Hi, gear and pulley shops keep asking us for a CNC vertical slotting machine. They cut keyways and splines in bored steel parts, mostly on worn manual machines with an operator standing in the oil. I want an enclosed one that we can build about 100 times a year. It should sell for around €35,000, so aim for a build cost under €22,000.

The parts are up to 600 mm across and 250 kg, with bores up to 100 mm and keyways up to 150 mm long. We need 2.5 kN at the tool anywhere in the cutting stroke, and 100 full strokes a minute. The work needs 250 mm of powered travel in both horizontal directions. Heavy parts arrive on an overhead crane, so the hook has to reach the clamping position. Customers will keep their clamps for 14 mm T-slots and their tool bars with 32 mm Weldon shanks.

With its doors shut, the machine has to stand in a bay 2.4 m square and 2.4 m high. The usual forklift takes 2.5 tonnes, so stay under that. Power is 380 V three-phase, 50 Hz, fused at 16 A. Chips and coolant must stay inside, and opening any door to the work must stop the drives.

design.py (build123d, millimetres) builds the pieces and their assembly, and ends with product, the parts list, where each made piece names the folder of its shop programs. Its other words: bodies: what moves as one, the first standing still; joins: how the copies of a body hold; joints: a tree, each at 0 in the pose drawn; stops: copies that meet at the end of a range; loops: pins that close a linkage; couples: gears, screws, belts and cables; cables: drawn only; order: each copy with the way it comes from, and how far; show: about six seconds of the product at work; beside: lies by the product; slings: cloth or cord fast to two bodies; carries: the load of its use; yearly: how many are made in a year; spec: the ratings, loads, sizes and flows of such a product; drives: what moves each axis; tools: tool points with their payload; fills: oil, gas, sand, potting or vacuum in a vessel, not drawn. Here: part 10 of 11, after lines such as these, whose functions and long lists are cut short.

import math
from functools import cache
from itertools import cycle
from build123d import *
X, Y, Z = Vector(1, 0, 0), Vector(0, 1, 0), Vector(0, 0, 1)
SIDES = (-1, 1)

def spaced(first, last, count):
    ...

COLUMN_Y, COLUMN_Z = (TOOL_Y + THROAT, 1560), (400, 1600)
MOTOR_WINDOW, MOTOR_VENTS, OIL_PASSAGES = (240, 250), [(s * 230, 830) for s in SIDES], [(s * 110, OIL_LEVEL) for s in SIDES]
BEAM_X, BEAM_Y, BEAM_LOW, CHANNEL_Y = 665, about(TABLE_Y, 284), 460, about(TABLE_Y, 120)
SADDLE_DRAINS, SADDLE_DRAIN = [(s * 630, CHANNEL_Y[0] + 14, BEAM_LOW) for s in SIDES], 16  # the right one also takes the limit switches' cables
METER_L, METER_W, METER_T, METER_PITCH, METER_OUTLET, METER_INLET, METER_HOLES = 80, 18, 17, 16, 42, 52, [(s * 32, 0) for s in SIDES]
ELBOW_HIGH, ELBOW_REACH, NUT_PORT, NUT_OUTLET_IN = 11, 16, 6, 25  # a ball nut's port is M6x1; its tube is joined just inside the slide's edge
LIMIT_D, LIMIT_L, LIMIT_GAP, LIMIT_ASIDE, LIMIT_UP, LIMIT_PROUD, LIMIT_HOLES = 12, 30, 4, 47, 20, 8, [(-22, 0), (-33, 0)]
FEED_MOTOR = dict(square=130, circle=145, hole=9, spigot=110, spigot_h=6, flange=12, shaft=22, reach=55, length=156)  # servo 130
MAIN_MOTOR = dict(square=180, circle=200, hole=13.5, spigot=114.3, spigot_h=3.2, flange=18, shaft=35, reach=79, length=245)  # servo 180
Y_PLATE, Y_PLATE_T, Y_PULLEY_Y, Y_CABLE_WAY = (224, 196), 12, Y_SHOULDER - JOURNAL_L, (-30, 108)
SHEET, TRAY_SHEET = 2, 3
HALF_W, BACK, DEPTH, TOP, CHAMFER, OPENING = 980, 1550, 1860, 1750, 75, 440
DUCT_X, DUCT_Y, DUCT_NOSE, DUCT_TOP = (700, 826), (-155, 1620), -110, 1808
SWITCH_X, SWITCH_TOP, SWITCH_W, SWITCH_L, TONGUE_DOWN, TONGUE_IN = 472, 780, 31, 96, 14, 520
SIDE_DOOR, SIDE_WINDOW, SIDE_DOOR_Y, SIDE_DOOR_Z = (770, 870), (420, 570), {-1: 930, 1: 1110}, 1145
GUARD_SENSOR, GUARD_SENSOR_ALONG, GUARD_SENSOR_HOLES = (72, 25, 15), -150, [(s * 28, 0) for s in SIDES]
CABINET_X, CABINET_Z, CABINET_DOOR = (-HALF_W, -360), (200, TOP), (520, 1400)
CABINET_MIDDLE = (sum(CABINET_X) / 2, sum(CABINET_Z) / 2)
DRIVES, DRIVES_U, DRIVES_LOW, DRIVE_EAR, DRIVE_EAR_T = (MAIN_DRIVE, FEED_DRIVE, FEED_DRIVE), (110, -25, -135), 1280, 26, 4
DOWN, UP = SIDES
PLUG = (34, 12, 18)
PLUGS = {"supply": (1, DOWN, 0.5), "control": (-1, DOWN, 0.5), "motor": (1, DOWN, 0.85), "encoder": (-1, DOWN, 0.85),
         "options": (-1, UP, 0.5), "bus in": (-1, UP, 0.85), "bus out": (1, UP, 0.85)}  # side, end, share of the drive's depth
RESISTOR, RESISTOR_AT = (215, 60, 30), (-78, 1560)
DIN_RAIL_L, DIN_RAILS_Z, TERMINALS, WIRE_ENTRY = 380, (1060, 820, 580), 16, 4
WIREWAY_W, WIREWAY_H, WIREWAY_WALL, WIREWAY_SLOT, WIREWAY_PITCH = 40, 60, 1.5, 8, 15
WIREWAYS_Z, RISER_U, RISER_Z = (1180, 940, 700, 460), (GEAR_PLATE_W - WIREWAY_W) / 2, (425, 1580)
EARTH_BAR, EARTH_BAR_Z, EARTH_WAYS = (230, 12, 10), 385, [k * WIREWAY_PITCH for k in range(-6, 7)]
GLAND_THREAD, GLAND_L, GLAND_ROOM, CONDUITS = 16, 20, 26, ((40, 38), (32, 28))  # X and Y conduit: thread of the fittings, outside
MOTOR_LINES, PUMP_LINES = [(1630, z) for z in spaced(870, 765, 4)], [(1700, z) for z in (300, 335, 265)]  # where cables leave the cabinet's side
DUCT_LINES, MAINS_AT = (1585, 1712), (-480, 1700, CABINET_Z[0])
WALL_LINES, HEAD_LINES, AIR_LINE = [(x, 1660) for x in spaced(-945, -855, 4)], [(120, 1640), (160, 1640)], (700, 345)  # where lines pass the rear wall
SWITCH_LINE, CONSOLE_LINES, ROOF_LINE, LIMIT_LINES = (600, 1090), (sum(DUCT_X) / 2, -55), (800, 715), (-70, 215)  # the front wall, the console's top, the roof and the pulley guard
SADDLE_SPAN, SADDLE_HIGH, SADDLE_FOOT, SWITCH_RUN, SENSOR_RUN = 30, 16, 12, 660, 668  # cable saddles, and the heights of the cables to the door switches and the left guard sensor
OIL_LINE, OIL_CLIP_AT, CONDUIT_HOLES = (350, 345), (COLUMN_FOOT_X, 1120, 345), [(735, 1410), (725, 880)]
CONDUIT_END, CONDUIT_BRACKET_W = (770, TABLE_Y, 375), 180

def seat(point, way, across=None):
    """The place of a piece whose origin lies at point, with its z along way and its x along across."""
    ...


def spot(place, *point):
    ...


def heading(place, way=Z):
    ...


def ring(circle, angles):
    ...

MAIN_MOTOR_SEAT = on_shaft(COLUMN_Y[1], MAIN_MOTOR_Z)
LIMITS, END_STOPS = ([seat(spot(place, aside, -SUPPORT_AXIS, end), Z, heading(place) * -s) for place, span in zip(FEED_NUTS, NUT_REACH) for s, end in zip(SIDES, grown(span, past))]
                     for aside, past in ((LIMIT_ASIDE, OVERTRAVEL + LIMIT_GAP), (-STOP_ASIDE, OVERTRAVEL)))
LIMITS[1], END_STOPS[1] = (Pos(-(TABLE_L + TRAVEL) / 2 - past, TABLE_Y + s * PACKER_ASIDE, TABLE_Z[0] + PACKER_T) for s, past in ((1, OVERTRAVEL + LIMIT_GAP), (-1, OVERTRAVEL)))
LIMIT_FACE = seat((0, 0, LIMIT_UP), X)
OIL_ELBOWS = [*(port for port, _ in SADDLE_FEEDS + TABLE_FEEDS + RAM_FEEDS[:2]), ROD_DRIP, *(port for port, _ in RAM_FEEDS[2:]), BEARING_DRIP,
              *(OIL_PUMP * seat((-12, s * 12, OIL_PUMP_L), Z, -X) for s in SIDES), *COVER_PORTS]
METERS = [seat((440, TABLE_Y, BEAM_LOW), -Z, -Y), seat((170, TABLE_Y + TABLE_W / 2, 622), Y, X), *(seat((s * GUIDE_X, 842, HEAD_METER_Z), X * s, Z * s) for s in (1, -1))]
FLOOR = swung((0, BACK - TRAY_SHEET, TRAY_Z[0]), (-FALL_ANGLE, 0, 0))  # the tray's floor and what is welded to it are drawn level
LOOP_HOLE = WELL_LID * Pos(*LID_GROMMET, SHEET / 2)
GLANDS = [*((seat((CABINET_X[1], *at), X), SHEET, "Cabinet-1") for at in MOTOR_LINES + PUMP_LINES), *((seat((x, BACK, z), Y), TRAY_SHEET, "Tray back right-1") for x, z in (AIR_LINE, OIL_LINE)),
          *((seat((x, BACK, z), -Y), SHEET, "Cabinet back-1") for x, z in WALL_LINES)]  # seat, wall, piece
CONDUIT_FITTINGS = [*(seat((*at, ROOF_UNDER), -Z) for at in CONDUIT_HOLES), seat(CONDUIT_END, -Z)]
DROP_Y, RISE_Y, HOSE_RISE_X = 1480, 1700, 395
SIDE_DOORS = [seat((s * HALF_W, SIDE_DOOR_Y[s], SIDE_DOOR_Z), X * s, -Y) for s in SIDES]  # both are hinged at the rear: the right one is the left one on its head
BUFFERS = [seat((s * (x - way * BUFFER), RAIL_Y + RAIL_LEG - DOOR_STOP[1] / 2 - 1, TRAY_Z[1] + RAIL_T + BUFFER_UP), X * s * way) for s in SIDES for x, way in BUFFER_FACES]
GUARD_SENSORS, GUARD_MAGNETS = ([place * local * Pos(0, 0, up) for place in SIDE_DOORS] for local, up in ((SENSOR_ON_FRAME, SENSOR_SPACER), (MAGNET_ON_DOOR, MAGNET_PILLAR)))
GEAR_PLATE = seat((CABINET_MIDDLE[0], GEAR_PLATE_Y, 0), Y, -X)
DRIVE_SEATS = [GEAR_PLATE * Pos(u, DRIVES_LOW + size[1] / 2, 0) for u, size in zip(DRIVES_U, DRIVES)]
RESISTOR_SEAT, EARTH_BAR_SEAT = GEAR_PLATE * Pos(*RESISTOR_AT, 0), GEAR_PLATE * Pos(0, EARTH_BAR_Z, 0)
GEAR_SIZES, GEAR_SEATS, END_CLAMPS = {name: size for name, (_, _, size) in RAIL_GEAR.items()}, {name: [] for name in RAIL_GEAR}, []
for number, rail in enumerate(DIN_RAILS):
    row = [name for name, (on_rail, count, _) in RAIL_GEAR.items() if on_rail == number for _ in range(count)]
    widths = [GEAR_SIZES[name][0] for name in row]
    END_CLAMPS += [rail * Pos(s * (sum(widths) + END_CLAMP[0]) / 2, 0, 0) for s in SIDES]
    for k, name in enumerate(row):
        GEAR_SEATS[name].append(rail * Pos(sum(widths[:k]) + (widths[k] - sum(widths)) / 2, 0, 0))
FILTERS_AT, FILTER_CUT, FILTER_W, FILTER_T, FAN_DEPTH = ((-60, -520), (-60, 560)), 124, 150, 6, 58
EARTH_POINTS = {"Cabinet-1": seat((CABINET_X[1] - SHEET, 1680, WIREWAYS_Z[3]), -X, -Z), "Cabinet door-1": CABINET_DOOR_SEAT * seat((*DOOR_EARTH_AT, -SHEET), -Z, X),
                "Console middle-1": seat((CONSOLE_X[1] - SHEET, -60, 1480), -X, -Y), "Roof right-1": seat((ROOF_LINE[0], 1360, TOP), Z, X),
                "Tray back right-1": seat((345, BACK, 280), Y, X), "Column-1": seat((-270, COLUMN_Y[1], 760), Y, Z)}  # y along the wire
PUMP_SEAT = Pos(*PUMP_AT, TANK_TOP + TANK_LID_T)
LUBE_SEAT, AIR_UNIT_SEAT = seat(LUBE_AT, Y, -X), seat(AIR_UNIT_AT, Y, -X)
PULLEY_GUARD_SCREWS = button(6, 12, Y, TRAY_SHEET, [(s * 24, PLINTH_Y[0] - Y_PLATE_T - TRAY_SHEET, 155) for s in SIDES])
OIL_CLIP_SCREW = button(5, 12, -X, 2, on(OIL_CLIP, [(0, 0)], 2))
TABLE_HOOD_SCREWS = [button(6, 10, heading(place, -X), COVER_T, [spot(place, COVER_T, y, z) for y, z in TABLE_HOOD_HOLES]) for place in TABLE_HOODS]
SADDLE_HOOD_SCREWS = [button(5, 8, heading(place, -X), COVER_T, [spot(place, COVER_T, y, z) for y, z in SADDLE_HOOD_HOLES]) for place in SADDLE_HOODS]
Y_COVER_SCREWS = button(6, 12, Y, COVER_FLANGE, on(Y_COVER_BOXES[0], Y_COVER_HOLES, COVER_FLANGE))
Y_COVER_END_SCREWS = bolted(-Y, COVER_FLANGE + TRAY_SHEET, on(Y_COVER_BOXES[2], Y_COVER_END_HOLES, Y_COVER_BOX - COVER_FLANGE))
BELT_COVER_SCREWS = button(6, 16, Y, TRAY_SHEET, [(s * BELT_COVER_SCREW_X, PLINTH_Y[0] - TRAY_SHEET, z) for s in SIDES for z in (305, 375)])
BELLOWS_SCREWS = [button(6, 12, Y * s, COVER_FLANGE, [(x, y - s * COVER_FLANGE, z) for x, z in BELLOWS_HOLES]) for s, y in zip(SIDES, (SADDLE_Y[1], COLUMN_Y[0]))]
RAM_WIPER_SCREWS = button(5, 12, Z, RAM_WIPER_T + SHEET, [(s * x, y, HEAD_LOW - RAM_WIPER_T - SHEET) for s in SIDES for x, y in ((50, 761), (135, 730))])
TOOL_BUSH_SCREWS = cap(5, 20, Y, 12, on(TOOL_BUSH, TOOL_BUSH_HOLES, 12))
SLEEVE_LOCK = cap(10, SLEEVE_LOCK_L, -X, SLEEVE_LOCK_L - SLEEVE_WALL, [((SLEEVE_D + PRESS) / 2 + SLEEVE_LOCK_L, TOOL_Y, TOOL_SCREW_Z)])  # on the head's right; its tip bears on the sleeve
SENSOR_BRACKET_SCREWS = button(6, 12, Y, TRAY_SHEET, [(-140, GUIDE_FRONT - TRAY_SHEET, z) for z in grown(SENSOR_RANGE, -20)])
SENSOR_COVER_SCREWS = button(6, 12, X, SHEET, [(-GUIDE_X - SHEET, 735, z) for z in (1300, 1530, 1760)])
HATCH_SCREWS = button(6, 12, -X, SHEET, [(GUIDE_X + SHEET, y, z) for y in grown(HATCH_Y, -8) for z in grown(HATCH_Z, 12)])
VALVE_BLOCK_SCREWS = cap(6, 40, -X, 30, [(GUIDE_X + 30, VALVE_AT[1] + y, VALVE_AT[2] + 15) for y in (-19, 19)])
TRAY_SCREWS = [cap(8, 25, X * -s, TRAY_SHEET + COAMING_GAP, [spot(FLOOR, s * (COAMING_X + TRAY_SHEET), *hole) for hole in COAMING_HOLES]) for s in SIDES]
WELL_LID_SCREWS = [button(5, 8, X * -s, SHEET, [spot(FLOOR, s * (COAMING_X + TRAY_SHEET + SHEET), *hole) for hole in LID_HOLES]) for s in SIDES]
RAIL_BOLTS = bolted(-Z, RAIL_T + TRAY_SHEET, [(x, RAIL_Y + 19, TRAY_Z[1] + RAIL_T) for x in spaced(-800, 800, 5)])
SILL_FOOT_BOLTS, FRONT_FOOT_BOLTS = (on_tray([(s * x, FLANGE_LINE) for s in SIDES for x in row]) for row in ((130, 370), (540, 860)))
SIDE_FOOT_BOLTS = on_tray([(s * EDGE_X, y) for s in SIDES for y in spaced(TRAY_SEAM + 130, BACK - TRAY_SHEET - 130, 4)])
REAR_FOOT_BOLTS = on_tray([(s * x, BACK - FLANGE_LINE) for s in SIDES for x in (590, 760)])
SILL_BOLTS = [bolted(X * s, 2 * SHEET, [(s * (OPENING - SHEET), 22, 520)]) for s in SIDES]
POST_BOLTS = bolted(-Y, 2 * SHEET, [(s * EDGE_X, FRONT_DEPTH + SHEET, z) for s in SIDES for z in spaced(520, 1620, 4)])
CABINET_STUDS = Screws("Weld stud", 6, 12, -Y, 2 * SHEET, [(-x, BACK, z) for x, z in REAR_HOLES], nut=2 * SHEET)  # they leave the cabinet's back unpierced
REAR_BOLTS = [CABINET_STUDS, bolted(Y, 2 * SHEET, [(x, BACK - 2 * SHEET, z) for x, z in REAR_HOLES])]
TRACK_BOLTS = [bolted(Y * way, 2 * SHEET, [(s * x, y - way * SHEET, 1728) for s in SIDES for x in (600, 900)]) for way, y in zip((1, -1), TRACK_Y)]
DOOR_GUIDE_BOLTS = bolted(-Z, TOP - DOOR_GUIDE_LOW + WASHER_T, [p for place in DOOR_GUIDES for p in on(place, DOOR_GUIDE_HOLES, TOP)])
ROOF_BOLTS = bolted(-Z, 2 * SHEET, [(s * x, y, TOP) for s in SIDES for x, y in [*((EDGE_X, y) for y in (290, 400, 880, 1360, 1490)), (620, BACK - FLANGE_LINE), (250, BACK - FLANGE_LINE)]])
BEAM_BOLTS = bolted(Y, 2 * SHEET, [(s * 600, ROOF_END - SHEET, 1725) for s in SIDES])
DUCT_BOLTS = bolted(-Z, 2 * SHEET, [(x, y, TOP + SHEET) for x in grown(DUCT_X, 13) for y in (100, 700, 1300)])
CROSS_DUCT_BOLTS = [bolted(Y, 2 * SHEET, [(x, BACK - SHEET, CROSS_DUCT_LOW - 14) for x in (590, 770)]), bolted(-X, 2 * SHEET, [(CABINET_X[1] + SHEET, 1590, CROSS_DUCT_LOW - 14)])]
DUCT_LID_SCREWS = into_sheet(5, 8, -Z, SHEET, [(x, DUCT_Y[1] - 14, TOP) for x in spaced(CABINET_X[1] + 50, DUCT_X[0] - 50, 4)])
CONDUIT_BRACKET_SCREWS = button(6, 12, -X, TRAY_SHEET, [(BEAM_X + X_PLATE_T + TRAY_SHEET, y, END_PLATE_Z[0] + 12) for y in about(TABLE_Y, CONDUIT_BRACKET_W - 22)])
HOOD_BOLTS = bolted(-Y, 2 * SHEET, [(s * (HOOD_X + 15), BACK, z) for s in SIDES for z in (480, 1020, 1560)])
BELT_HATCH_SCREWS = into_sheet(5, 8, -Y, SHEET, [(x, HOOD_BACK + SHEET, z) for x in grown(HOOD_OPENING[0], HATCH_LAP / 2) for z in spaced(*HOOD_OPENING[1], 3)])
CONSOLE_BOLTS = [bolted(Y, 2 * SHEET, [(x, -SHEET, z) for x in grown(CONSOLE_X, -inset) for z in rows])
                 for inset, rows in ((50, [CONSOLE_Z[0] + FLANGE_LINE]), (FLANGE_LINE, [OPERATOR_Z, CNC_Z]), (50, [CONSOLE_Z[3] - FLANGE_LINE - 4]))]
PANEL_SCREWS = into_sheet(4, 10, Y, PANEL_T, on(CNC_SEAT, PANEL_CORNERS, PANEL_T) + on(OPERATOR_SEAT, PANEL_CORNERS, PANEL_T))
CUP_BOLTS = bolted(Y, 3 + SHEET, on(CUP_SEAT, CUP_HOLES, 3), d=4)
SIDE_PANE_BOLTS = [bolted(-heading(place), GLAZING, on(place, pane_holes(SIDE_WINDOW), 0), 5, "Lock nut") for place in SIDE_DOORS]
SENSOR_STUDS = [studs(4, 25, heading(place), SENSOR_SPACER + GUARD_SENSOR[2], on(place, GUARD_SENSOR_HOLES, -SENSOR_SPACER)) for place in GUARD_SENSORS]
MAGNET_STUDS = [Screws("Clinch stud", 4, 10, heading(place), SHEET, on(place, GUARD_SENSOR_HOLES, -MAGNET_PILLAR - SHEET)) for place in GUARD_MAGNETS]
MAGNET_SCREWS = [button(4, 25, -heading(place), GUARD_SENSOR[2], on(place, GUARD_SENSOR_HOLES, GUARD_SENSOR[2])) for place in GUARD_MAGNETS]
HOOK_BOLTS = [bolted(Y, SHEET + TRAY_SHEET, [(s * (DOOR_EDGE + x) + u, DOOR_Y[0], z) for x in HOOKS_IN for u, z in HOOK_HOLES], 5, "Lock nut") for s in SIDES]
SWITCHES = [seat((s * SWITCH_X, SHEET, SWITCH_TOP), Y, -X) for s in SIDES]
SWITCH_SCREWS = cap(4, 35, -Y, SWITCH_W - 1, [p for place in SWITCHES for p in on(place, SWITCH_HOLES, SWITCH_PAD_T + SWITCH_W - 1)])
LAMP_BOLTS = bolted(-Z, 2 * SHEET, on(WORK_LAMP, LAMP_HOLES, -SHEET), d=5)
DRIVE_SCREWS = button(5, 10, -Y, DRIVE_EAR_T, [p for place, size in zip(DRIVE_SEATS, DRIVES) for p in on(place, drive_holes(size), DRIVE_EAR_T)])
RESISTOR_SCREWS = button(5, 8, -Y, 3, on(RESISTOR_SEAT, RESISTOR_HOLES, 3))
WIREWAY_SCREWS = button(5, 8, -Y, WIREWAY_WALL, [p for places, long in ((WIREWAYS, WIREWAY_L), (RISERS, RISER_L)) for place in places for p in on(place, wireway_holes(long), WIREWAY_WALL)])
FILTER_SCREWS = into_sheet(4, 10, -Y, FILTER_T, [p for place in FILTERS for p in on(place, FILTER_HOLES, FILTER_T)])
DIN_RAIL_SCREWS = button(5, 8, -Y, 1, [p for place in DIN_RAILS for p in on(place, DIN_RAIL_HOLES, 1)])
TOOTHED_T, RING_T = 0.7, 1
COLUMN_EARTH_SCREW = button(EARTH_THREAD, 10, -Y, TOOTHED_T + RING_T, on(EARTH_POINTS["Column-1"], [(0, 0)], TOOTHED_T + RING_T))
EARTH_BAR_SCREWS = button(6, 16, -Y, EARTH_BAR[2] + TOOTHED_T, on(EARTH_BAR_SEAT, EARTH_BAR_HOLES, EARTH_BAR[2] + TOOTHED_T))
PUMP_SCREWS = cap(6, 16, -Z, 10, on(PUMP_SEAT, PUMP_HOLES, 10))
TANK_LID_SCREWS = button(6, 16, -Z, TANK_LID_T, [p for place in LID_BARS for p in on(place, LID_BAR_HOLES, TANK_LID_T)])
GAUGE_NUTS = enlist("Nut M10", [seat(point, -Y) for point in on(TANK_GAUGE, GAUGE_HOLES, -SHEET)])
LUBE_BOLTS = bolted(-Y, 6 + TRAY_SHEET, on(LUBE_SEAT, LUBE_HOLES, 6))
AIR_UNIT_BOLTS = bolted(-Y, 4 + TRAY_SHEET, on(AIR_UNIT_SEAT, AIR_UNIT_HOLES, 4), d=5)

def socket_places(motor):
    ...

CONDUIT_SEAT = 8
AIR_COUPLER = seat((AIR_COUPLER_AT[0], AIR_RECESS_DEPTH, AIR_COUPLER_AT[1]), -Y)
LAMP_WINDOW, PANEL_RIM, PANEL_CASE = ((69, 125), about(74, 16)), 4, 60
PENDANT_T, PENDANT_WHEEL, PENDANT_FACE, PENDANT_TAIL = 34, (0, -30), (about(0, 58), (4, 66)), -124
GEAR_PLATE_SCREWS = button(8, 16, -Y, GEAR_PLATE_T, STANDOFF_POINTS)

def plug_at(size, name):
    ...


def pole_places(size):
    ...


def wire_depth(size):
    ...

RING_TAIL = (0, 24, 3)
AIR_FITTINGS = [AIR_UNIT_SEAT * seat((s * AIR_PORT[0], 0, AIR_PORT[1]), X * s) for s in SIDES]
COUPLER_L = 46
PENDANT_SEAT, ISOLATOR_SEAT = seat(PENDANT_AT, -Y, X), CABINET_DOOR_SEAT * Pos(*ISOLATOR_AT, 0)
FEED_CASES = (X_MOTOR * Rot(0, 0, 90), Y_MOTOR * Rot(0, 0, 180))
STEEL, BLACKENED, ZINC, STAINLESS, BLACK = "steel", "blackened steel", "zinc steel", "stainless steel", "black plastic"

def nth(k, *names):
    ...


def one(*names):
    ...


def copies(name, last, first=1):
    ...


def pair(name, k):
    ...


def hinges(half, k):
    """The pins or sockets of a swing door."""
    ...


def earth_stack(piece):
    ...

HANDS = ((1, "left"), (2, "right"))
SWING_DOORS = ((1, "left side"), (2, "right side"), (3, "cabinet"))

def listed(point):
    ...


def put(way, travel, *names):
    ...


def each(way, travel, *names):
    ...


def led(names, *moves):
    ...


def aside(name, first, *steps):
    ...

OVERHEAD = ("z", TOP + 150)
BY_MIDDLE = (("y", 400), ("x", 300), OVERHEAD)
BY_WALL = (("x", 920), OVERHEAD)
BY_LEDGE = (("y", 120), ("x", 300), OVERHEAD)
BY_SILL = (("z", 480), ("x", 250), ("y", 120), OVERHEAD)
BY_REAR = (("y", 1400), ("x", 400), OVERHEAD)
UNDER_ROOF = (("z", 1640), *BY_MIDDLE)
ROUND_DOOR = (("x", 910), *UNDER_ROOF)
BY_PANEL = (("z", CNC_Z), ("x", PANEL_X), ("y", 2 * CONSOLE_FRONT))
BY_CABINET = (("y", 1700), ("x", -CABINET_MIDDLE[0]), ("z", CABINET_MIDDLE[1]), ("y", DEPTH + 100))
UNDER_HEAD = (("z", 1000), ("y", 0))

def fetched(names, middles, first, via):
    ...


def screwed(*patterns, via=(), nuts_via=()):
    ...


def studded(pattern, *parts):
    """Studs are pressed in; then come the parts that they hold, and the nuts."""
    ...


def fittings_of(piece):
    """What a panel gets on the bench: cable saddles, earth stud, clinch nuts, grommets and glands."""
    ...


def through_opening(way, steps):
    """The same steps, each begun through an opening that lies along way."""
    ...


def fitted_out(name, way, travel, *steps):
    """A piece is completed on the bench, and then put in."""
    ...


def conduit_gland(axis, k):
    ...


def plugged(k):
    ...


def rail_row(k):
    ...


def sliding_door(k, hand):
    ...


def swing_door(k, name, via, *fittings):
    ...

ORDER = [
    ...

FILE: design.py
    *each(-Z, 150, *one("Ram wiper", "Ram wiper plate")), *screwed(RAM_WIPER_SCREWS, via=UNDER_HEAD),
    aside("tool head", ["Tool head-1"], put(-Z, 100, "Tool sleeve-1"), put(-Y, 30, "Tool screw bush-1"), *screwed(TOOL_BUSH_SCREWS, SLEEVE_LOCK), put(-Y, 60, "Tool screw-1")),
    put(-Y, 110, "@tool head"), put(-Y, 140, "Head screw-1"),
    aside("ram sensor", ["Sensor bracket-1"], put(X, 70, "Proximity switch-1"), put(-X, 30, "Sensor nut-1"), put(X, 50, "Sensor nut-2")), put(-Y, 100, "@ram sensor"), *screwed(SENSOR_BRACKET_SCREWS),
    put(-Y, 130, "Sensor cover-1"), *screwed(SENSOR_COVER_SCREWS), put(X, 60, *one("Crank hatch", "Valve block")), *screwed(HATCH_SCREWS, VALVE_BLOCK_SCREWS),
    put(Z, 15, "Valve hose tail-1"), put(-Z, 15, *one("Coolant valve", "Valve lever")), put(-Z, 15, *one("Hose connector", "Jointed hose", "Nozzle")),

    aside("tray", ["Tray floor-1"], *each(Z, 80, *one("Coaming left", "Coaming right")), put(-Y, 120, "Tray front-1"), put(Y, 20, "Air recess-1"), put(-X, 40, "Tray side-1"), put(X, 40, "Tray side-2"), put(Y, 40, *one("Tray back left", "Tray back right")),
          *[put(-Z, 100, *copies(name, count)) for name, count in (("Front leg", 2), ("Leg", 2), ("Leg plate", 4), ("Lashing lug", 6), ("Levelling foot", 4))],
          put(-Z, 100, "Drain pan-1"), put(X, 20, "Hose stub-1"), *plugged(3), *fittings_of("Tray side-2"), *fittings_of("Tray back right-1")),
    put(-Y, 1750, "@tray"), *[led(copies("Tray spacer", 4 * k, 4 * k - 3), Z * 50, X * s * 680, Z * 200) for k, s in enumerate(SIDES, 1)], *screwed(*TRAY_SCREWS, via=(("z", 290), *BY_WALL)),
    aside("pulley guard", ["Pulley guard-1"], *fittings_of("Pulley guard-1")), led(["@pulley guard"], -Y * 15, -Z * 60, -Y * 300), *screwed(PULLEY_GUARD_SCREWS),
    aside("well lid", ["Well lid-1"], *fittings_of("Well lid-1")), led(["@well lid"], Z * 45, -Y * 55, -X * 500, Y * 110, Z * 400), *screwed(*WELL_LID_SCREWS),
    put(Z, 330, "Y belt cover-1"), *screwed(BELT_COVER_SCREWS), led(["Hose clip-1"], X * 40, Z * 1500), *screwed(OIL_CLIP_SCREW, via=BY_WALL),
    *[led([f"Tray seal-{k}"], Z * 15, X * s * 125, Z * 80) for k, s in enumerate(SIDES, 1)],
    aside("conduit bracket", ["Conduit bracket-1"], *conduit_gland("X", 2)), led(["@conduit bracket"], X * 5, -Z * 40, -Y * 300, Z * 400), *screwed(CONDUIT_BRACKET_SCREWS),
    put(Z, 130, *copies("Saddle hood", 2)), *screwed(*SADDLE_HOOD_SCREWS), put(Z, 130, *copies("Hood wiper", 2)), put(Z, 130, *copies("Table hood", 2)), *screwed(*TABLE_HOOD_SCREWS),
    put(Z, 250, *one("Y cover outer", "Y cover middle", "Y cover inner")), *screwed(Y_COVER_SCREWS, Y_COVER_END_SCREWS),
    put(Z, 250, "Bellows-1"), *screwed(*BELLOWS_SCREWS),
    put(-Y, 40, "Air coupler-1"), put(Y, 20, "Coupler nut-1"),
    aside("door rail", ["Door rail-1"], put(Z, 40, *copies("Door stop", 4)), *[led([f"Door buffer-{k}"], heading(place) * 15, Z * 60) for k, place in enumerate(BUFFERS, 1)]),
    put(Z, 40, "@door rail"), *screwed(RAIL_BOLTS, nuts_via=BY_LEDGE), put(Z, 40, "Ledge seal-1"),
]
for s, (k, hand) in zip(SIDES, HANDS):
    ORDER += [
        sliding_door(k, hand), put(Z, 60, f"@{hand} door"), led(pair("Door hook", k), Y * 240, Z * 1400), *screwed(HOOK_BOLTS[k - 1], nuts_via=(("y", 300), OVERHEAD)),
        *fitted_out(f"Front housing {hand}", -Y, 300, put(Z, 90, f"Front top {hand}-1"), *each(Y, 50, *nth(k, "Switch pad", "Door switch")), put(Y, 40, *SWITCH_SCREWS.names[2 * k - 2:2 * k]),
                    put(X * -s, 20, f"Door wiper-{k}")),
        *fitted_out(f"Side wall {hand}", X * s, 200, put(X * -s, 40, f"Side door frame-{k}"), put(X * s, 20, *hinges("pin", k)), *studded(SENSOR_STUDS[k - 1], *pair("Sensor spacer", k), f"Guard sensor-{k}"),
                    put(X * s, 40, f"Side door gasket-{k}")),
    ]
ORDER += [
    put(-Y, 60, "Sill-1"), *screwed(SILL_FOOT_BOLTS, via=BY_SILL, nuts_via=BY_LEDGE), *screwed(FRONT_FOOT_BOLTS, via=ROUND_DOOR, nuts_via=BY_LEDGE), *screwed(*SILL_BOLTS, via=BY_SILL, nuts_via=ROUND_DOOR),
    *screwed(SIDE_FOOT_BOLTS, via=BY_WALL, nuts_via=BY_WALL), *screwed(POST_BOLTS, via=BY_WALL, nuts_via=ROUND_DOOR), put(Z, 60, "Sill cap-1"),
    *fitted_out("Rear wall middle", Y, 150), *fitted_out("Rear wall left", Y, 60), *fitted_out("Rear wall right", Y, 60), *screwed(REAR_FOOT_BOLTS, via=BY_REAR, nuts_via=BY_REAR), *screwed(REAR_BOLTS[1], via=BY_REAR),
    *[led([f"{piece}-{k}"], first, Z * 1600) for k, s in enumerate(SIDES, 1) for piece, first in (("Base seal", Vector(s * 10, -80, 10)), ("Column seal", Vector(s * 20, -80, 40)))],
    aside("cabinet", ["Cabinet-1"], put(-Y, 20, *CABINET_STUDS.names), put(Y, 320, *copies("Plate standoff", 4)), *through_opening(Y, fittings_of("Cabinet-1")),
          *each(Y, 40, *one("Cabinet door frame", "Cabinet face"), *hinges("pin", 3), "Cabinet door gasket-1"),
          put(-Z, 100, *copies("Cabinet leg", 4)), *[put(-Z, 100, *copies(name, 12, 9)) for name in ("Leg plate", "Levelling foot")]),
    put(Y, 100, "@cabinet"), *fetched(CABINET_STUDS.nuts, CABINET_STUDS.points, -Y * 15, BY_REAR),
    *[step for part, way, via in (("Cable gland", -Y, (("y", 1400), *BY_WALL)), ("Gland nut", Y, BY_CABINET))
      for step in fetched(copies(part, len(GLANDS))[-len(WALL_LINES):], [Vector(x, BACK, z) for x, z in WALL_LINES], way * 20, via)],
    put(Z, 60, *copies("Door guide", 2)), put(Z, 60, *copies("Guide sleeve", 8)), put(Z, 60, *one("Door track left", "Door track right", "Rear beam")),
    *fetched(copies("Guide washer", 8), [p - Z * DOOR_GUIDE_BOLTS.grip for p in DOOR_GUIDE_BOLTS.points], -Z * 10, ROUND_DOOR), *screwed(DOOR_GUIDE_BOLTS, nuts_via=ROUND_DOOR),
    *fitted_out("Roof left", Z, 60, put(-Z, 60, "Work lamp-1"), *screwed(LAMP_BOLTS)), *fitted_out("Roof right", Z, 60, *conduit_gland("X", 1), *conduit_gland("Y", 1)),
    *screwed(*TRACK_BOLTS, via=ROUND_DOOR, nuts_via=ROUND_DOOR), *screwed(BEAM_BOLTS, via=UNDER_ROOF, nuts_via=ROUND_DOOR), *screwed(ROOF_BOLTS, nuts_via=UNDER_ROOF),
    *each(Y, 20, *earth_stack("Column-1")), *screwed(COLUMN_EARTH_SCREW), *fitted_out("Belt hood", Y, 150), *screwed(HOOD_BOLTS, nuts_via=BY_REAR),
    put(Y, 20, "Belt hatch-1"), *screwed(BELT_HATCH_SCREWS),
    *fitted_out("Cross duct", Y, 400, put(X, 20, "Duct end-1")), *screwed(CROSS_DUCT_BOLTS[0], via=BY_REAR), *screwed(CROSS_DUCT_BOLTS[1]), put(Z, 20, "Duct lid-1"), *screwed(DUCT_LID_SCREWS),
]
for k, name in SWING_DOORS[:2]:
    inward = -heading(SIDE_DOORS[k - 1])
    ORDER += swing_door(k, name, BY_MIDDLE, put(inward, 10, *MAGNET_STUDS[k - 1].names), put(inward, 30, *pair("Magnet pillar", k)), put(inward, 10, f"Guard magnet-{k}"), *screwed(MAGNET_SCREWS[k - 1]),
                        *each(inward, 40, *nth(k, "Side pane gasket", "Side pane", "Side pane frame")), *screwed(SIDE_PANE_BOLTS[k - 1]))
ORDER += [
    aside("mounting plate", ["Mounting plate-1"], put(Y, 20, *copies("DIN rail", 3), *copies("Feed drive", 2), *one("Main drive", "Braking resistor", "Earth bar")), put(Y, 20, *copies("Toothed washer", len(EARTH_POINTS) + 2)[-2:]),
          *screwed(DIN_RAIL_SCREWS, DRIVE_SCREWS, RESISTOR_SCREWS, EARTH_BAR_SCREWS), *rail_row(1), *rail_row(2), *rail_row(3), put(Y, 30, *copies("Terminal bridge", 2)),
          put(Y, 20, *copies("Wireway", 4), *copies("Riser", 2)), *screwed(WIREWAY_SCREWS), put(Y, 20, *copies("Wireway cover", 4), *copies("Riser cover", 2))),
    put(-Z, 20, "Mains gland-1"), led(["Thin nut-6"], Z * 200, Y * 300), put(Y, 300, "@mounting plate"), *screwed(GEAR_PLATE_SCREWS),
    *swing_door(*SWING_DOORS[2], (("z", CABINET_MIDDLE[1] + FILTERS_AT[0][1]), ("x", 570), ("y", DEPTH + 100)), put(Y, 30, "Isolator handle-1"), put(-Y, 30, "Thin nut-7"), *fittings_of("Cabinet door-1")),
    put(Y, 70, *one("Filter fan", "Outlet filter")), *screwed(FILTER_SCREWS),
    aside("pocket", ["Console pocket-1"], put(-Z, 20, "Pocket shelf-1"), put(Z, 20, "Pocket shelf-2")),
    aside("console bottom", ["Console bottom-1"], put(Z, 150, "@pocket"), put(-X, 20, "Console bottom cheek-1"), put(X, 20, "Console bottom cheek-2"), put(-Z, 20, "Cord gland-1"), put(Z, 20, "Thin nut-5")),
    aside("console top", ["Console top-1"], put(-X, 20, "Console top cheek-1"), put(X, 20, "Console top cheek-2"), put(Z, 20, *one("Signal tower foot", "Signal tower lens")), put(-Z, 20, "Thin nut-4"),
          *fittings_of("Console top-1")),
    *each(-Y, 40, "@console bottom", "@console top"), *screwed(*CONSOLE_BOLTS[::2], via=BY_PANEL, nuts_via=ROUND_DOOR),
    *fitted_out("Console middle", -Y, 180), *screwed(CONSOLE_BOLTS[1], via=BY_PANEL, nuts_via=ROUND_DOOR),
    put(-Y, 80, *one("CNC unit", "CNC frame", "CNC keys", "CNC screen")),
    aside("operator panel", one("Operator panel", "Operator frame", "Operator keys"), put(-Y, 60, *one("Emergency stop switch", "Emergency stop button")),
          put(-Y, 60, *one("Cycle start button", "Feed hold button", "Control on button", "Control off button", "Program key switch"), *copies("Override knob", 2)),
          put(Y, 70, *copies("Large button nut", 3), *copies("Small button nut", 5))), put(-Y, 80, "@operator panel"), *screwed(PANEL_SCREWS),
    aside("pendant", [*one("Pendant", "Pendant plate", "Pendant wheel"), *copies("Pendant selector", 2)], put(Y, 10, *copies("Pendant magnet", 4))), put(-Y, 20, "@pendant"),
    put(-Y, 20, "Pendant cup-1"), *screwed(CUP_BOLTS, nuts_via=ROUND_DOOR), aside("roof duct", ["Roof duct-1"], put(-Y, 60, "Duct nose-1")), put(Z, 60, "@roof duct"), *screwed(DUCT_BOLTS, nuts_via=ROUND_DOOR),
    aside("tank", ["Coolant tank-1"], put(-Z, 160, *copies("Tank leg", 4)), *[put(-Z, 100, *copies(name, 8, 5)) for name in ("Leg plate", "Levelling foot")],
          put(Z, 170, "Tank baffle-1"), put(Z, 20, *copies("Lid bar", 2)), *plugged(1), *plugged(2), put(-X, 20, "Hose stub-2"), put(Y, 20, *one("Tank handle", "Level gauge")),
          *[led([nut], -Y * 40, Z * 150) for nut in GAUGE_NUTS], put(Z, 20, "Tank lid-1"), *screwed(TANK_LID_SCREWS), put(Z, 140, "Coolant pump-1"), *screwed(PUMP_SCREWS), put(X, 20, "Pump hose tail-1")),
    put(Y, 500, "@tank"), *[led([f"Chip basket-{k}"], heading(FLOOR) * 100, -Y * 470, Z * 700, X * s * -300, Z * 950) for k, s in enumerate(SIDES, 1)],
    *fitted_out("Air unit", Y, 40, *[put(heading(place), 10, f"Air fitting-{k}") for k, place in enumerate(AIR_FITTINGS, 1)]), put(Y, 40, "Lubrication pump-1"),
    *screwed(LUBE_BOLTS, AIR_UNIT_BOLTS, nuts_via=BY_REAR), put(-Y, 200, "Blow gun-1"),
]


# ---------------------------------------------------------------- cables and hoses
def line(d, finish, *stations, body="frame", last=(0, "")):
    """A cable or hose that hangs through points on a body, or along an Axis; last: how many of them ride on which other body."""
    points = [p.position if isinstance(p, Axis) else Vector(p) for p in stations]
    legs = [(b - a) * (b - a).length for a, b in zip(points, points[1:])]
    ways = [p.direction if isinstance(p, Axis) else (a + b).normalized() for p, a, b in zip(stations, legs[:1] + legs, legs + legs[-1:])]
    bodies = [body] * (len(points) - last[0]) + [last[1]] * last[0]
    return {"d": d, "finish": finish, "through": [[rides, listed(p), listed(way)] for rides, p, way in zip(bodies, points, ways)]}


def bent(d, *corners):
    """Points of a line that runs straight from corner to corner, bent to four diameters where the legs leave room."""
    corners = [Vector(p) for p in corners]
    corners = corners[:1] + [b for a, b in zip(corners, corners[1:]) if (b - a).length > 1]
    points = corners[:1]
    for a, b, c in zip(corners, corners[1:], corners[2:]):
        reach = min(4 * d, 0.45 * (a - b).length, 0.45 * (c - b).length)
        points += [Axis(b + (end - b).normalized() * reach, (end - b) * s) for s, end in zip(SIDES, (a, c))]
    return points + corners[-1:]


def laid(d, finish, *corners):
    return line(d, finish, *bent(d, *corners))


def coil(d, turns, *axis):
    """Points, four to a turn, of a coil about an axis."""
    middle = Edge.make_spline([Vector(p) for p in axis])
    return [spot(seat(middle @ t, middle % t, (middle % t).cross(Y)), *ring(d, [90 * k])[0], 0) for k, t in enumerate(spaced(0, 1, 4 * turns + 1)[:-1])]


def beside(route, *by):
    return [Vector(p) + Vector(*by) for p in route]


def lead_out(place, point, way, long=35):
    return [spot(place, *point), spot(place, *point) + heading(place, way) * long]


def lead_in(place, point, way, long=35):
    return lead_out(place, point, way, long)[::-1]


# A port on the mounting plate is where a wire ends, and whether it leaves upward or downward.
def poles(name, end):
    size = GEAR_SIZES[name]
    return [(spot(place, x, end * (size[1] / 2 - WIRE_ENTRY), wire_depth(size)), end) for place in GEAR_SEATS[name] for x in pole_places(size)]


def plug(k, name, cores=1):
    return [(spot(DRIVE_SEATS[k], *plug_at(DRIVES[k], name)) - X * x, PLUGS[name][1]) for x in pole_places((PLUG[0], cores))]


def from_plug(k, name, long=45, aside=0):
    (point, end), = plug(k, name)
    return lead_out(Pos(point), (aside, 0, 0), Z * end, long)


LANES = cycle([(across, deep) for deep in (18, 28, 38, 23, 33, 43) for across in (-9, -3, 3, 9, -6, 0, 6)])  # the wires' places in a wireway


def to_riser(port, s, lane):
    """From a port through the next slot of its wireway, and along that to the riser on side s."""
    (point, end), (across, deep) = port, lane
    level = min((z for z in WIREWAYS_Z if (z - point.Z) * end > 0), key=lambda z: z * end)
    slot = WIREWAY_PITCH * round((CABINET_MIDDLE[0] - point.X) / WIREWAY_PITCH)
    corners = ((slot, level - end * (WIREWAY_W / 2 + 12)), (slot, level + across), (s * RISER_U + across, level + across))
    return [point, point + Z * end * 20, *(spot(GEAR_PLATE, u, z, deep) for u, z in corners)]


def wires(d, finish, starts, ends):
    for start, end, lane in zip(starts, ends, LANES):
        s = math.copysign(1, 2 * CABINET_MIDDLE[0] - start[0].X - end[0].X)
        out, back = (to_riser(port, s, lane) for port in (start, end))
        apart = sum(a != b for a, b in zip(out, back))  # the ways join just before the first point that they share
        yield laid(d, finish, *out[:apart], *back[apart - 1::-1])


def up_riser(port, s=-1):
    way = to_riser(port, s, next(LANES))
    return [*way, (way[-1].X, way[-1].Y, RISER_Z[1] + 20)]


def past_riser(port):
    way = to_riser(port, -1, next(LANES))
    return [*way[:-1], (CABINET_X[1] - 45, way[-1].Y, way[-1].Z)]


def side_gland(at, to_x):
    return [(x, *at) for x in (CABINET_X[1] - 60, to_x)]


def wall_gland(port, k):
    x, z = WALL_LINES[k]
    return [*up_riser(port, 1), *((x, y, z) for y in (BACK + 60, DROP_Y))]


BUNDLE = ring(28, range(0, 360, 36)) + ring(12, range(0, 360, 60))


def by_ducts(k, hole):
    """Place k of the bundle that runs through the cross duct and the roof duct, and down through a hole."""
    a, b = BUNDLE[k]
    x, y, z, high = CONSOLE_LINES[0] + 2 * a + b, DUCT_LINES[0] + a, DUCT_LINES[1] + b, DUCT_TOP - 25 + b
    return [(CABINET_X[1] - 75, y, z), (x, y, z), (x, y, high), (x, hole[1] + 150, high), (*hole, high), (*hole, TOP - 30)]


def to_console(k, *end):
    hole = [middle + by for middle, by in zip(CONSOLE_LINES, BUNDLE[k])]
    return [*by_ducts(k, hole)[:-1], (*hole, Vector(end[0]).Z), *end]


def in_conduit(d, finish, k, start, across, *end, on_saddle=0):
    """A cable that is laid to the X conduit (places 0 to 3 of the bundle) or the Y conduit (4 to 7), and hangs in that."""
    conduit = beside((X_CONDUIT, Y_CONDUIT)[k // 4], *across, 0)
    return line(d, finish, *bent(d, *start, *by_ducts(k, tuple(conduit[0])[:2])), *conduit[1:], *end, last=(on_saddle and on_saddle + len(end), "saddle"))


def along_side(start, aside, to_z):
    """From a drive across to the cabinet's side, and under its saddles."""
    return [*start, (CABINET_X[1] - 10, RISE_Y + aside, start[-1].Z), (CABINET_X[1] - 10, RISE_Y + aside, to_z)]


def to_main_motor(k, socket):
    x, z = MOTOR_VENTS[0]
    return [*side_gland(MOTOR_LINES[k], x), *beside([(x, COLUMN_Y[1] + 15, z), (x, 1500, z), (-100, 1440, 840)], 0, 0, 10 - 10 * k), *motor_socket(MAIN_MOTOR_SEAT, MAIN_MOTOR, socket)]


def motor_socket(place, motor, k):
    return lead_in(place, (-motor["square"] / 2 - 20, 0, socket_places(motor)[k]), -X, 25)


def panel_socket(place, at, long=40):
    return lead_in(place, (*at, -PANEL_CASE), -Z, long)


def to_earth_point(piece):
    return lead_in(EARTH_POINTS[piece] * Pos(0, 0, TOOTHED_T), RING_TAIL, Y, 20)


def over_hinge(d, finish, port, *on_door):
    """A line to the cabinet's door, with a loop that lets it swing."""
    x = CABINET_X[1] - 70
    return line(d, finish, *bent(d, *past_riser(port), (x, 1690, 400)), (x, 1750, 330), (x - 25, 1800, 400), *on_door, last=(len(on_door), "cabinet door"))


def meter_port(k, side):
    return lead_in(METERS[k], (side * METER_INLET, 0, METER_T / 2), X * side, 25)


def elbow_mouth(place):
    return lead_in(place, (ELBOW_REACH, 0, ELBOW_HIGH), X, 8)


def oil_tube(k, outlet, elbow, *via):
    return line(4, OIL_TUBE, *lead_out(METERS[k], (outlet * METER_PITCH, METER_OUTLET, METER_T / 2), Y, 8), *via, *elbow_mouth(OIL_ELBOWS[elbow]),
                body=("saddle", "table", "frame", "frame")[k])


def limit_tail(k):
    return lead_in(LIMITS[k] * LIMIT_FACE, (0, 0, -LIMIT_L), -Z, 5)


def door_switch_tail(k):
    return lead_in(SWITCHES[k], (0, -SWITCH_L, 14), -Y, SWITCH_TOP - SWITCH_L - SWITCH_RUN)

def guard_sensor_tail(k):
    """Along the front of the door's frame, and in behind its rebate."""
    (long, _, high), start = GUARD_SENSOR, SIDE_DOOR_Z + GUARD_SENSOR_ALONG - SENSOR_RUN
    return [spot(GUARD_SENSORS[k], -along, out, up) for along, out, up in ((start, 17, -18), (150, 17, -18), (110, 17, high / 2), (75, -8, high / 2), (long / 2, -8, high / 2))]


POWER, ENCODER, SIGNAL, CORD, EARTH = "#e8542c plastic", "#5cc060 plastic", "grey plastic", "black rubber", "green and yellow plastic"
PHASE, PLUS, MINUS, OIL_TUBE = "black plastic", "#1d3fa8 plastic", "#8fb0e8 plastic", "#e0d8b8 plastic"
PENDANT_END = spot(PENDANT_SEAT, 0, PENDANT_TAIL, PENDANT_T / 2)
COUPLER_END = spot(AIR_COUPLER, 0, 0, COUPLER_L)
X_CONDUIT = [*lead_out(CONDUIT_FITTINGS[0], (0, 0, CONDUIT_SEAT), Z, 140), (738, 1300, 1012), (690, 1010, 590), (720, 900, 330), (770, 720, 232), (770, 618, 262),
             *lead_in(CONDUIT_FITTINGS[2], (0, 0, CONDUIT_SEAT), Z, 30)]
Y_CONDUIT = [*lead_out(CONDUIT_FITTINGS[1], (0, 0, CONDUIT_SEAT), Z, 30), (*CONDUIT_HOLES[1], 1680), (815, 900, 1085), (900, 920, 600), (900, 900, 340), (860, 700, 235), (650, 480, 230),
             (400, 300, 290), (220, 160, 375), *[LOOP_HOLE.position + Z * z for z in (40, 0, -125)], (110, 150, 55), (55, 170, 20), (16, 188, 68)]
TO_Y_MOTOR = [(0, 198, 130), (-18, 220, 155), (-30, 250, 122), *[(Y_CABLE_WAY[0], y, Y_CABLE_WAY[1]) for y in (280, 320)]]
OVER_BRACKET = Vector(CONDUIT_END) + Z * 20
TO_X_CHANNEL = [(740, 575, 428), (660, 556, 430), *[Vector(SADDLE_DRAINS[1]) + Z * z for z in (-5, 30)], (612, 546, 502), (570, 543.5, 496), (480, 543.5, 496)]
TO_Y_CHANNEL = [(-10, 195, 120), *[(*LIMIT_LINES, z) for z in (170, 190, 210)], (-76, 250, 325), (-78, 295, 344), (-78, 440, 342)]
MAINS_END, PUMP_CABLE_END = spot(GEAR_PLATE, -130, 330, 90), spot(GEAR_PLATE, -170, 985, 75)
EARTH_PORTS = [(spot(EARTH_BAR_SEAT, x, 0, EARTH_BAR[2] / 2), UP) for x in EARTH_WAYS]
CIRCUITS = ("feed", "CNC", "stop", "right door", "right side", "left door", "left side", "ram sensor", "lamp", "way oil", "brake", "fan")
FIELD, INNER = (dict(zip(CIRCUITS, poles("Terminal", end))) for end in (DOWN, UP))
PLUS_PORTS, MINUS_PORTS = (poles(name, UP) + poles(name, DOWN) for name in ("Plus block", "Minus block"))
LEFT_RUN, HOSE_RISE_Y = SHEET + SADDLE_HIGH / 2 - HALF_W, BACK - SHEET + SADDLE_HIGH / 2

# Mains, 3 x 380 V 12 A: gland, mains terminals, isolator, main breaker; its earth core goes to the earth bar, and from there wires to cabinet, door, column, console, roof, tray, pump, drives and supply.
# 24 V 10 A: supply breaker, power supply, control breaker, plus and minus block; two bridges carry both poles along the three-level terminals.
# Main motor, 3700 W: line filter, main contactor, main drive with braking resistor; power and encoder cable through the belt hood. Its spring brake, 25 W: both safety relays, then relay 3.
# X and Y motors, 900 W each: main contactor, a feed drive each; power and encoder cable through the ducts and a conduit, and with them the cables of the four limit switches.
# Coolant pump, 90 W: pump breaker and pump contactor. Work lamp and lubrication pump, 20 W each: relays 1 and 2. The IO module works all of these, and reads the ram's sensor.
# Emergency stop: safety relay 1, which drops the main contactor and the feed of safety relay 2's contacts. These take the torque off the drives, and let the brake fall in.
# Both door switches and both guard sensors, in series: safety relay 2. Nothing bridges them, so setting up is done with the doors shut.
# CNC, 40 W: its terminal and the drives' bus, through the ducts; it feeds the operator panel with its buttons, the pendant and the signal tower. Filter fan, 8 W: its terminal.
MAINS_WIRING = [
    line(13, CORD, (MAINS_AT[0], DEPTH, 8), (MAINS_AT[0], 1760, 30), *[Vector(MAINS_AT) + Z * z for z in (-70, -25, 20, 60)], MAINS_END),
    *[laid(4, PHASE, MAINS_END, (point.X, MAINS_END.Y, 420), (point.X, MAINS_END.Y, 510), point - Z * 40, point) for point, _ in poles("Mains terminal", DOWN)],
    *[wire for d, source, end, load in ((4, "Mains terminal", UP, "Isolator"), (4, "Isolator", DOWN, "Main breaker"), (4, "Main breaker", DOWN, "Line filter"), (4, "Line filter", DOWN, "Main contactor"),
                                        (3, "Main breaker", DOWN, "Pump breaker"), (3, "Pump breaker", DOWN, "Pump contactor"), (3, "Main breaker", DOWN, "Supply breaker"), (3, "Supply breaker", DOWN, "Power supply"))
      for wire in wires(d, PHASE, poles(source, end), poles(load, UP))],
    *[wire for k in range(3) for wire in wires(4, PHASE, poles("Main contactor", DOWN)[:3], plug(k, "supply", 4))],
    *[laid(4, PHASE, *from_plug(0, "options", 30, 8 * s), spot(RESISTOR_SEAT, RESISTOR[0] / 2 + 2, 52, 22 - 7 * s), *lead_in(RESISTOR_SEAT, (RESISTOR[0] / 2 - 16, 18 * s, 15), X, 18)) for s in SIDES],
    *[laid(3, PHASE, point, point - Z * 35, PUMP_CABLE_END) for point, _ in poles("Pump contactor", DOWN)[:3]],
]
EARTH_WIRING = [
    laid(4, EARTH, MAINS_END, EARTH_PORTS[0][0] - Z * 35, EARTH_PORTS[0][0]),
    laid(4, EARTH, *past_riser(EARTH_PORTS[1]), *to_earth_point("Cabinet-1")),
    over_hinge(4, EARTH, EARTH_PORTS[2], *to_earth_point("Cabinet door-1")),
    laid(4, EARTH, *past_riser(EARTH_PORTS[3]), *side_gland(MOTOR_LINES[3], -300), *to_earth_point("Column-1")),
    laid(4, EARTH, *up_riser(EARTH_PORTS[4]), *to_console(13, *to_earth_point("Console middle-1"))),
    *wires(4, EARTH, EARTH_PORTS[5:], [*(plug(k, "supply", 4)[3] for k in range(3)), poles("Power supply", UP)[2]]),
    laid(3, EARTH, *past_riser(EARTH_PORTS[9]), (CABINET_X[1] - 45, PUMP_CABLE_END.Y, PUMP_CABLE_END.Z - 15), PUMP_CABLE_END),
    laid(4, EARTH, *up_riser(EARTH_PORTS[10]), *by_ducts(14, ROOF_LINE)[:3], *to_earth_point("Roof right-1")),
    laid(4, EARTH, *past_riser(EARTH_PORTS[11]), *side_gland(PUMP_LINES[2], 300), *to_earth_point("Tray back right-1")),
]
CONTROL_WIRING = [
    *wires(3, PLUS, [poles("Power supply", DOWN)[0], *poles("Control breaker", DOWN)], [*poles("Control breaker", UP), PLUS_PORTS[0]]),
    *wires(3, MINUS, poles("Power supply", DOWN)[1:2], MINUS_PORTS),
    *wires(2.5, PLUS, PLUS_PORTS[1:], [*poles("Safety relay", DOWN)[::4], poles("IO module", DOWN)[0], *poles("Relay", DOWN)[:4:2], INNER["feed"], poles("Safety relay", UP)[0]]),
    *wires(2.5, MINUS, MINUS_PORTS[1:], [*poles("Safety relay", DOWN)[1::4], poles("IO module", DOWN)[1], *poles("Relay", UP)[1::2], poles("Main contactor", DOWN)[3], poles("Pump contactor", DOWN)[3],
                                         *(plug(k, "control", 2)[1] for k in range(3)), FIELD["feed"]]),
    *wires(2.5, PLUS, [poles("Safety relay", UP)[k] for k in (1, 2, 5, 6, 6, 7)],
           [poles("Main contactor", UP)[3], poles("Safety relay", UP)[4], *(plug(k, "control", 2)[0] for k in range(3)), poles("Relay", DOWN)[4]]),
    *wires(2.5, PLUS, poles("IO module", UP), [*poles("Relay", UP)[::2], poles("Pump contactor", UP)[3]]),
    *wires(2.5, PLUS, [*poles("Relay", DOWN)[1::2], poles("IO module", DOWN)[2], *(poles("Safety relay", DOWN)[k] for k in (2, 6))],
           [INNER[name] for name in ("lamp", "way oil", "brake", "ram sensor", "stop", "right door")]),
    *[laid(2.5, PLUS, a, a + Z * 25, b + Z * 25, b) for (a, _), (b, _) in zip(*[[INNER[name] for name in CIRCUITS[first:first + 3]] for first in (3, 4)])],
]
MOTOR_CABLES = [
    laid(10, POWER, *along_side(from_plug(0, "motor"), 6, 980), *to_main_motor(0, 0)),
    laid(8, ENCODER, *along_side(from_plug(0, "encoder", 60), -6, 980), *to_main_motor(1, 1)),
    laid(6, SIGNAL, *past_riser(FIELD["brake"]), *to_main_motor(2, 0)),
    in_conduit(10, POWER, 0, along_side(from_plug(1, "motor"), 6, 1650), (-7, 0), OVER_BRACKET - X * 8, *motor_socket(FEED_CASES[0], FEED_MOTOR, 0), on_saddle=3),
    in_conduit(8, ENCODER, 1, up_riser(*plug(1, "encoder")), (7, 0), OVER_BRACKET + X * 8, *motor_socket(FEED_CASES[0], FEED_MOTOR, 1), on_saddle=3),
    in_conduit(3, SIGNAL, 2, from_plug(1, "options", 170, -6), (0, -8), OVER_BRACKET - Y * 8, *TO_X_CHANNEL, (370, 548, 503), *limit_tail(0), on_saddle=3),
    in_conduit(3, SIGNAL, 3, from_plug(1, "options", 170, 6), (0, 8), OVER_BRACKET + Y * 8, *beside(TO_X_CHANNEL, 0, 0, 3), (350, 572, 495), (280, 575, 494), (-60, 575, 494),
               *[(x, CHANNEL_Y[0] + 3.5, 494) for x in (-110, -130, -165, -185)], (-280, 600, 494), (-480, 640, 496), (-520, 650, 545), (-525, 675, 578), (-518, 715, 586), *limit_tail(1), on_saddle=3),
    in_conduit(10, POWER, 4, along_side(from_plug(2, "motor", 32), -6, 1650), (6, 0), *beside(TO_Y_MOTOR, 6, 0, 0), *motor_socket(FEED_CASES[1], FEED_MOTOR, 0)),
    in_conduit(8, ENCODER, 5, up_riser(*plug(2, "encoder")), (-6, 0), *beside(TO_Y_MOTOR, -6, 0, 0), *motor_socket(FEED_CASES[1], FEED_MOTOR, 1)),
    in_conduit(3, SIGNAL, 6, from_plug(2, "options", 150, -6), (0, -7), *TO_Y_CHANNEL, (-58, 478, 358), *limit_tail(2)),
    in_conduit(3, SIGNAL, 7, from_plug(2, "options", 150, 6), (0, 7), *beside(TO_Y_CHANNEL, -4, 0, 0), (-82, 920, 342), (-76, 950, 352), (-58, 956, 362), *limit_tail(3)),
    line(CONDUITS[0][1], ZINC, *X_CONDUIT, last=(3, "saddle")),
    line(CONDUITS[1][1], CORD, *Y_CONDUIT),
    laid(8, CORD, PUMP_CABLE_END, (CABINET_X[1] - 60, PUMP_LINES[0][0] + 30, PUMP_CABLE_END.Z), *side_gland(PUMP_LINES[0], 300), *lead_in(PUMP_SEAT, (-32, 70, 104), -X, 120)),
    laid(6, SIGNAL, *past_riser(FIELD["way oil"]), *side_gland(PUMP_LINES[1], 280), *lead_in(LUBE_SEAT, (80, 160, 100), X, 50)),
]
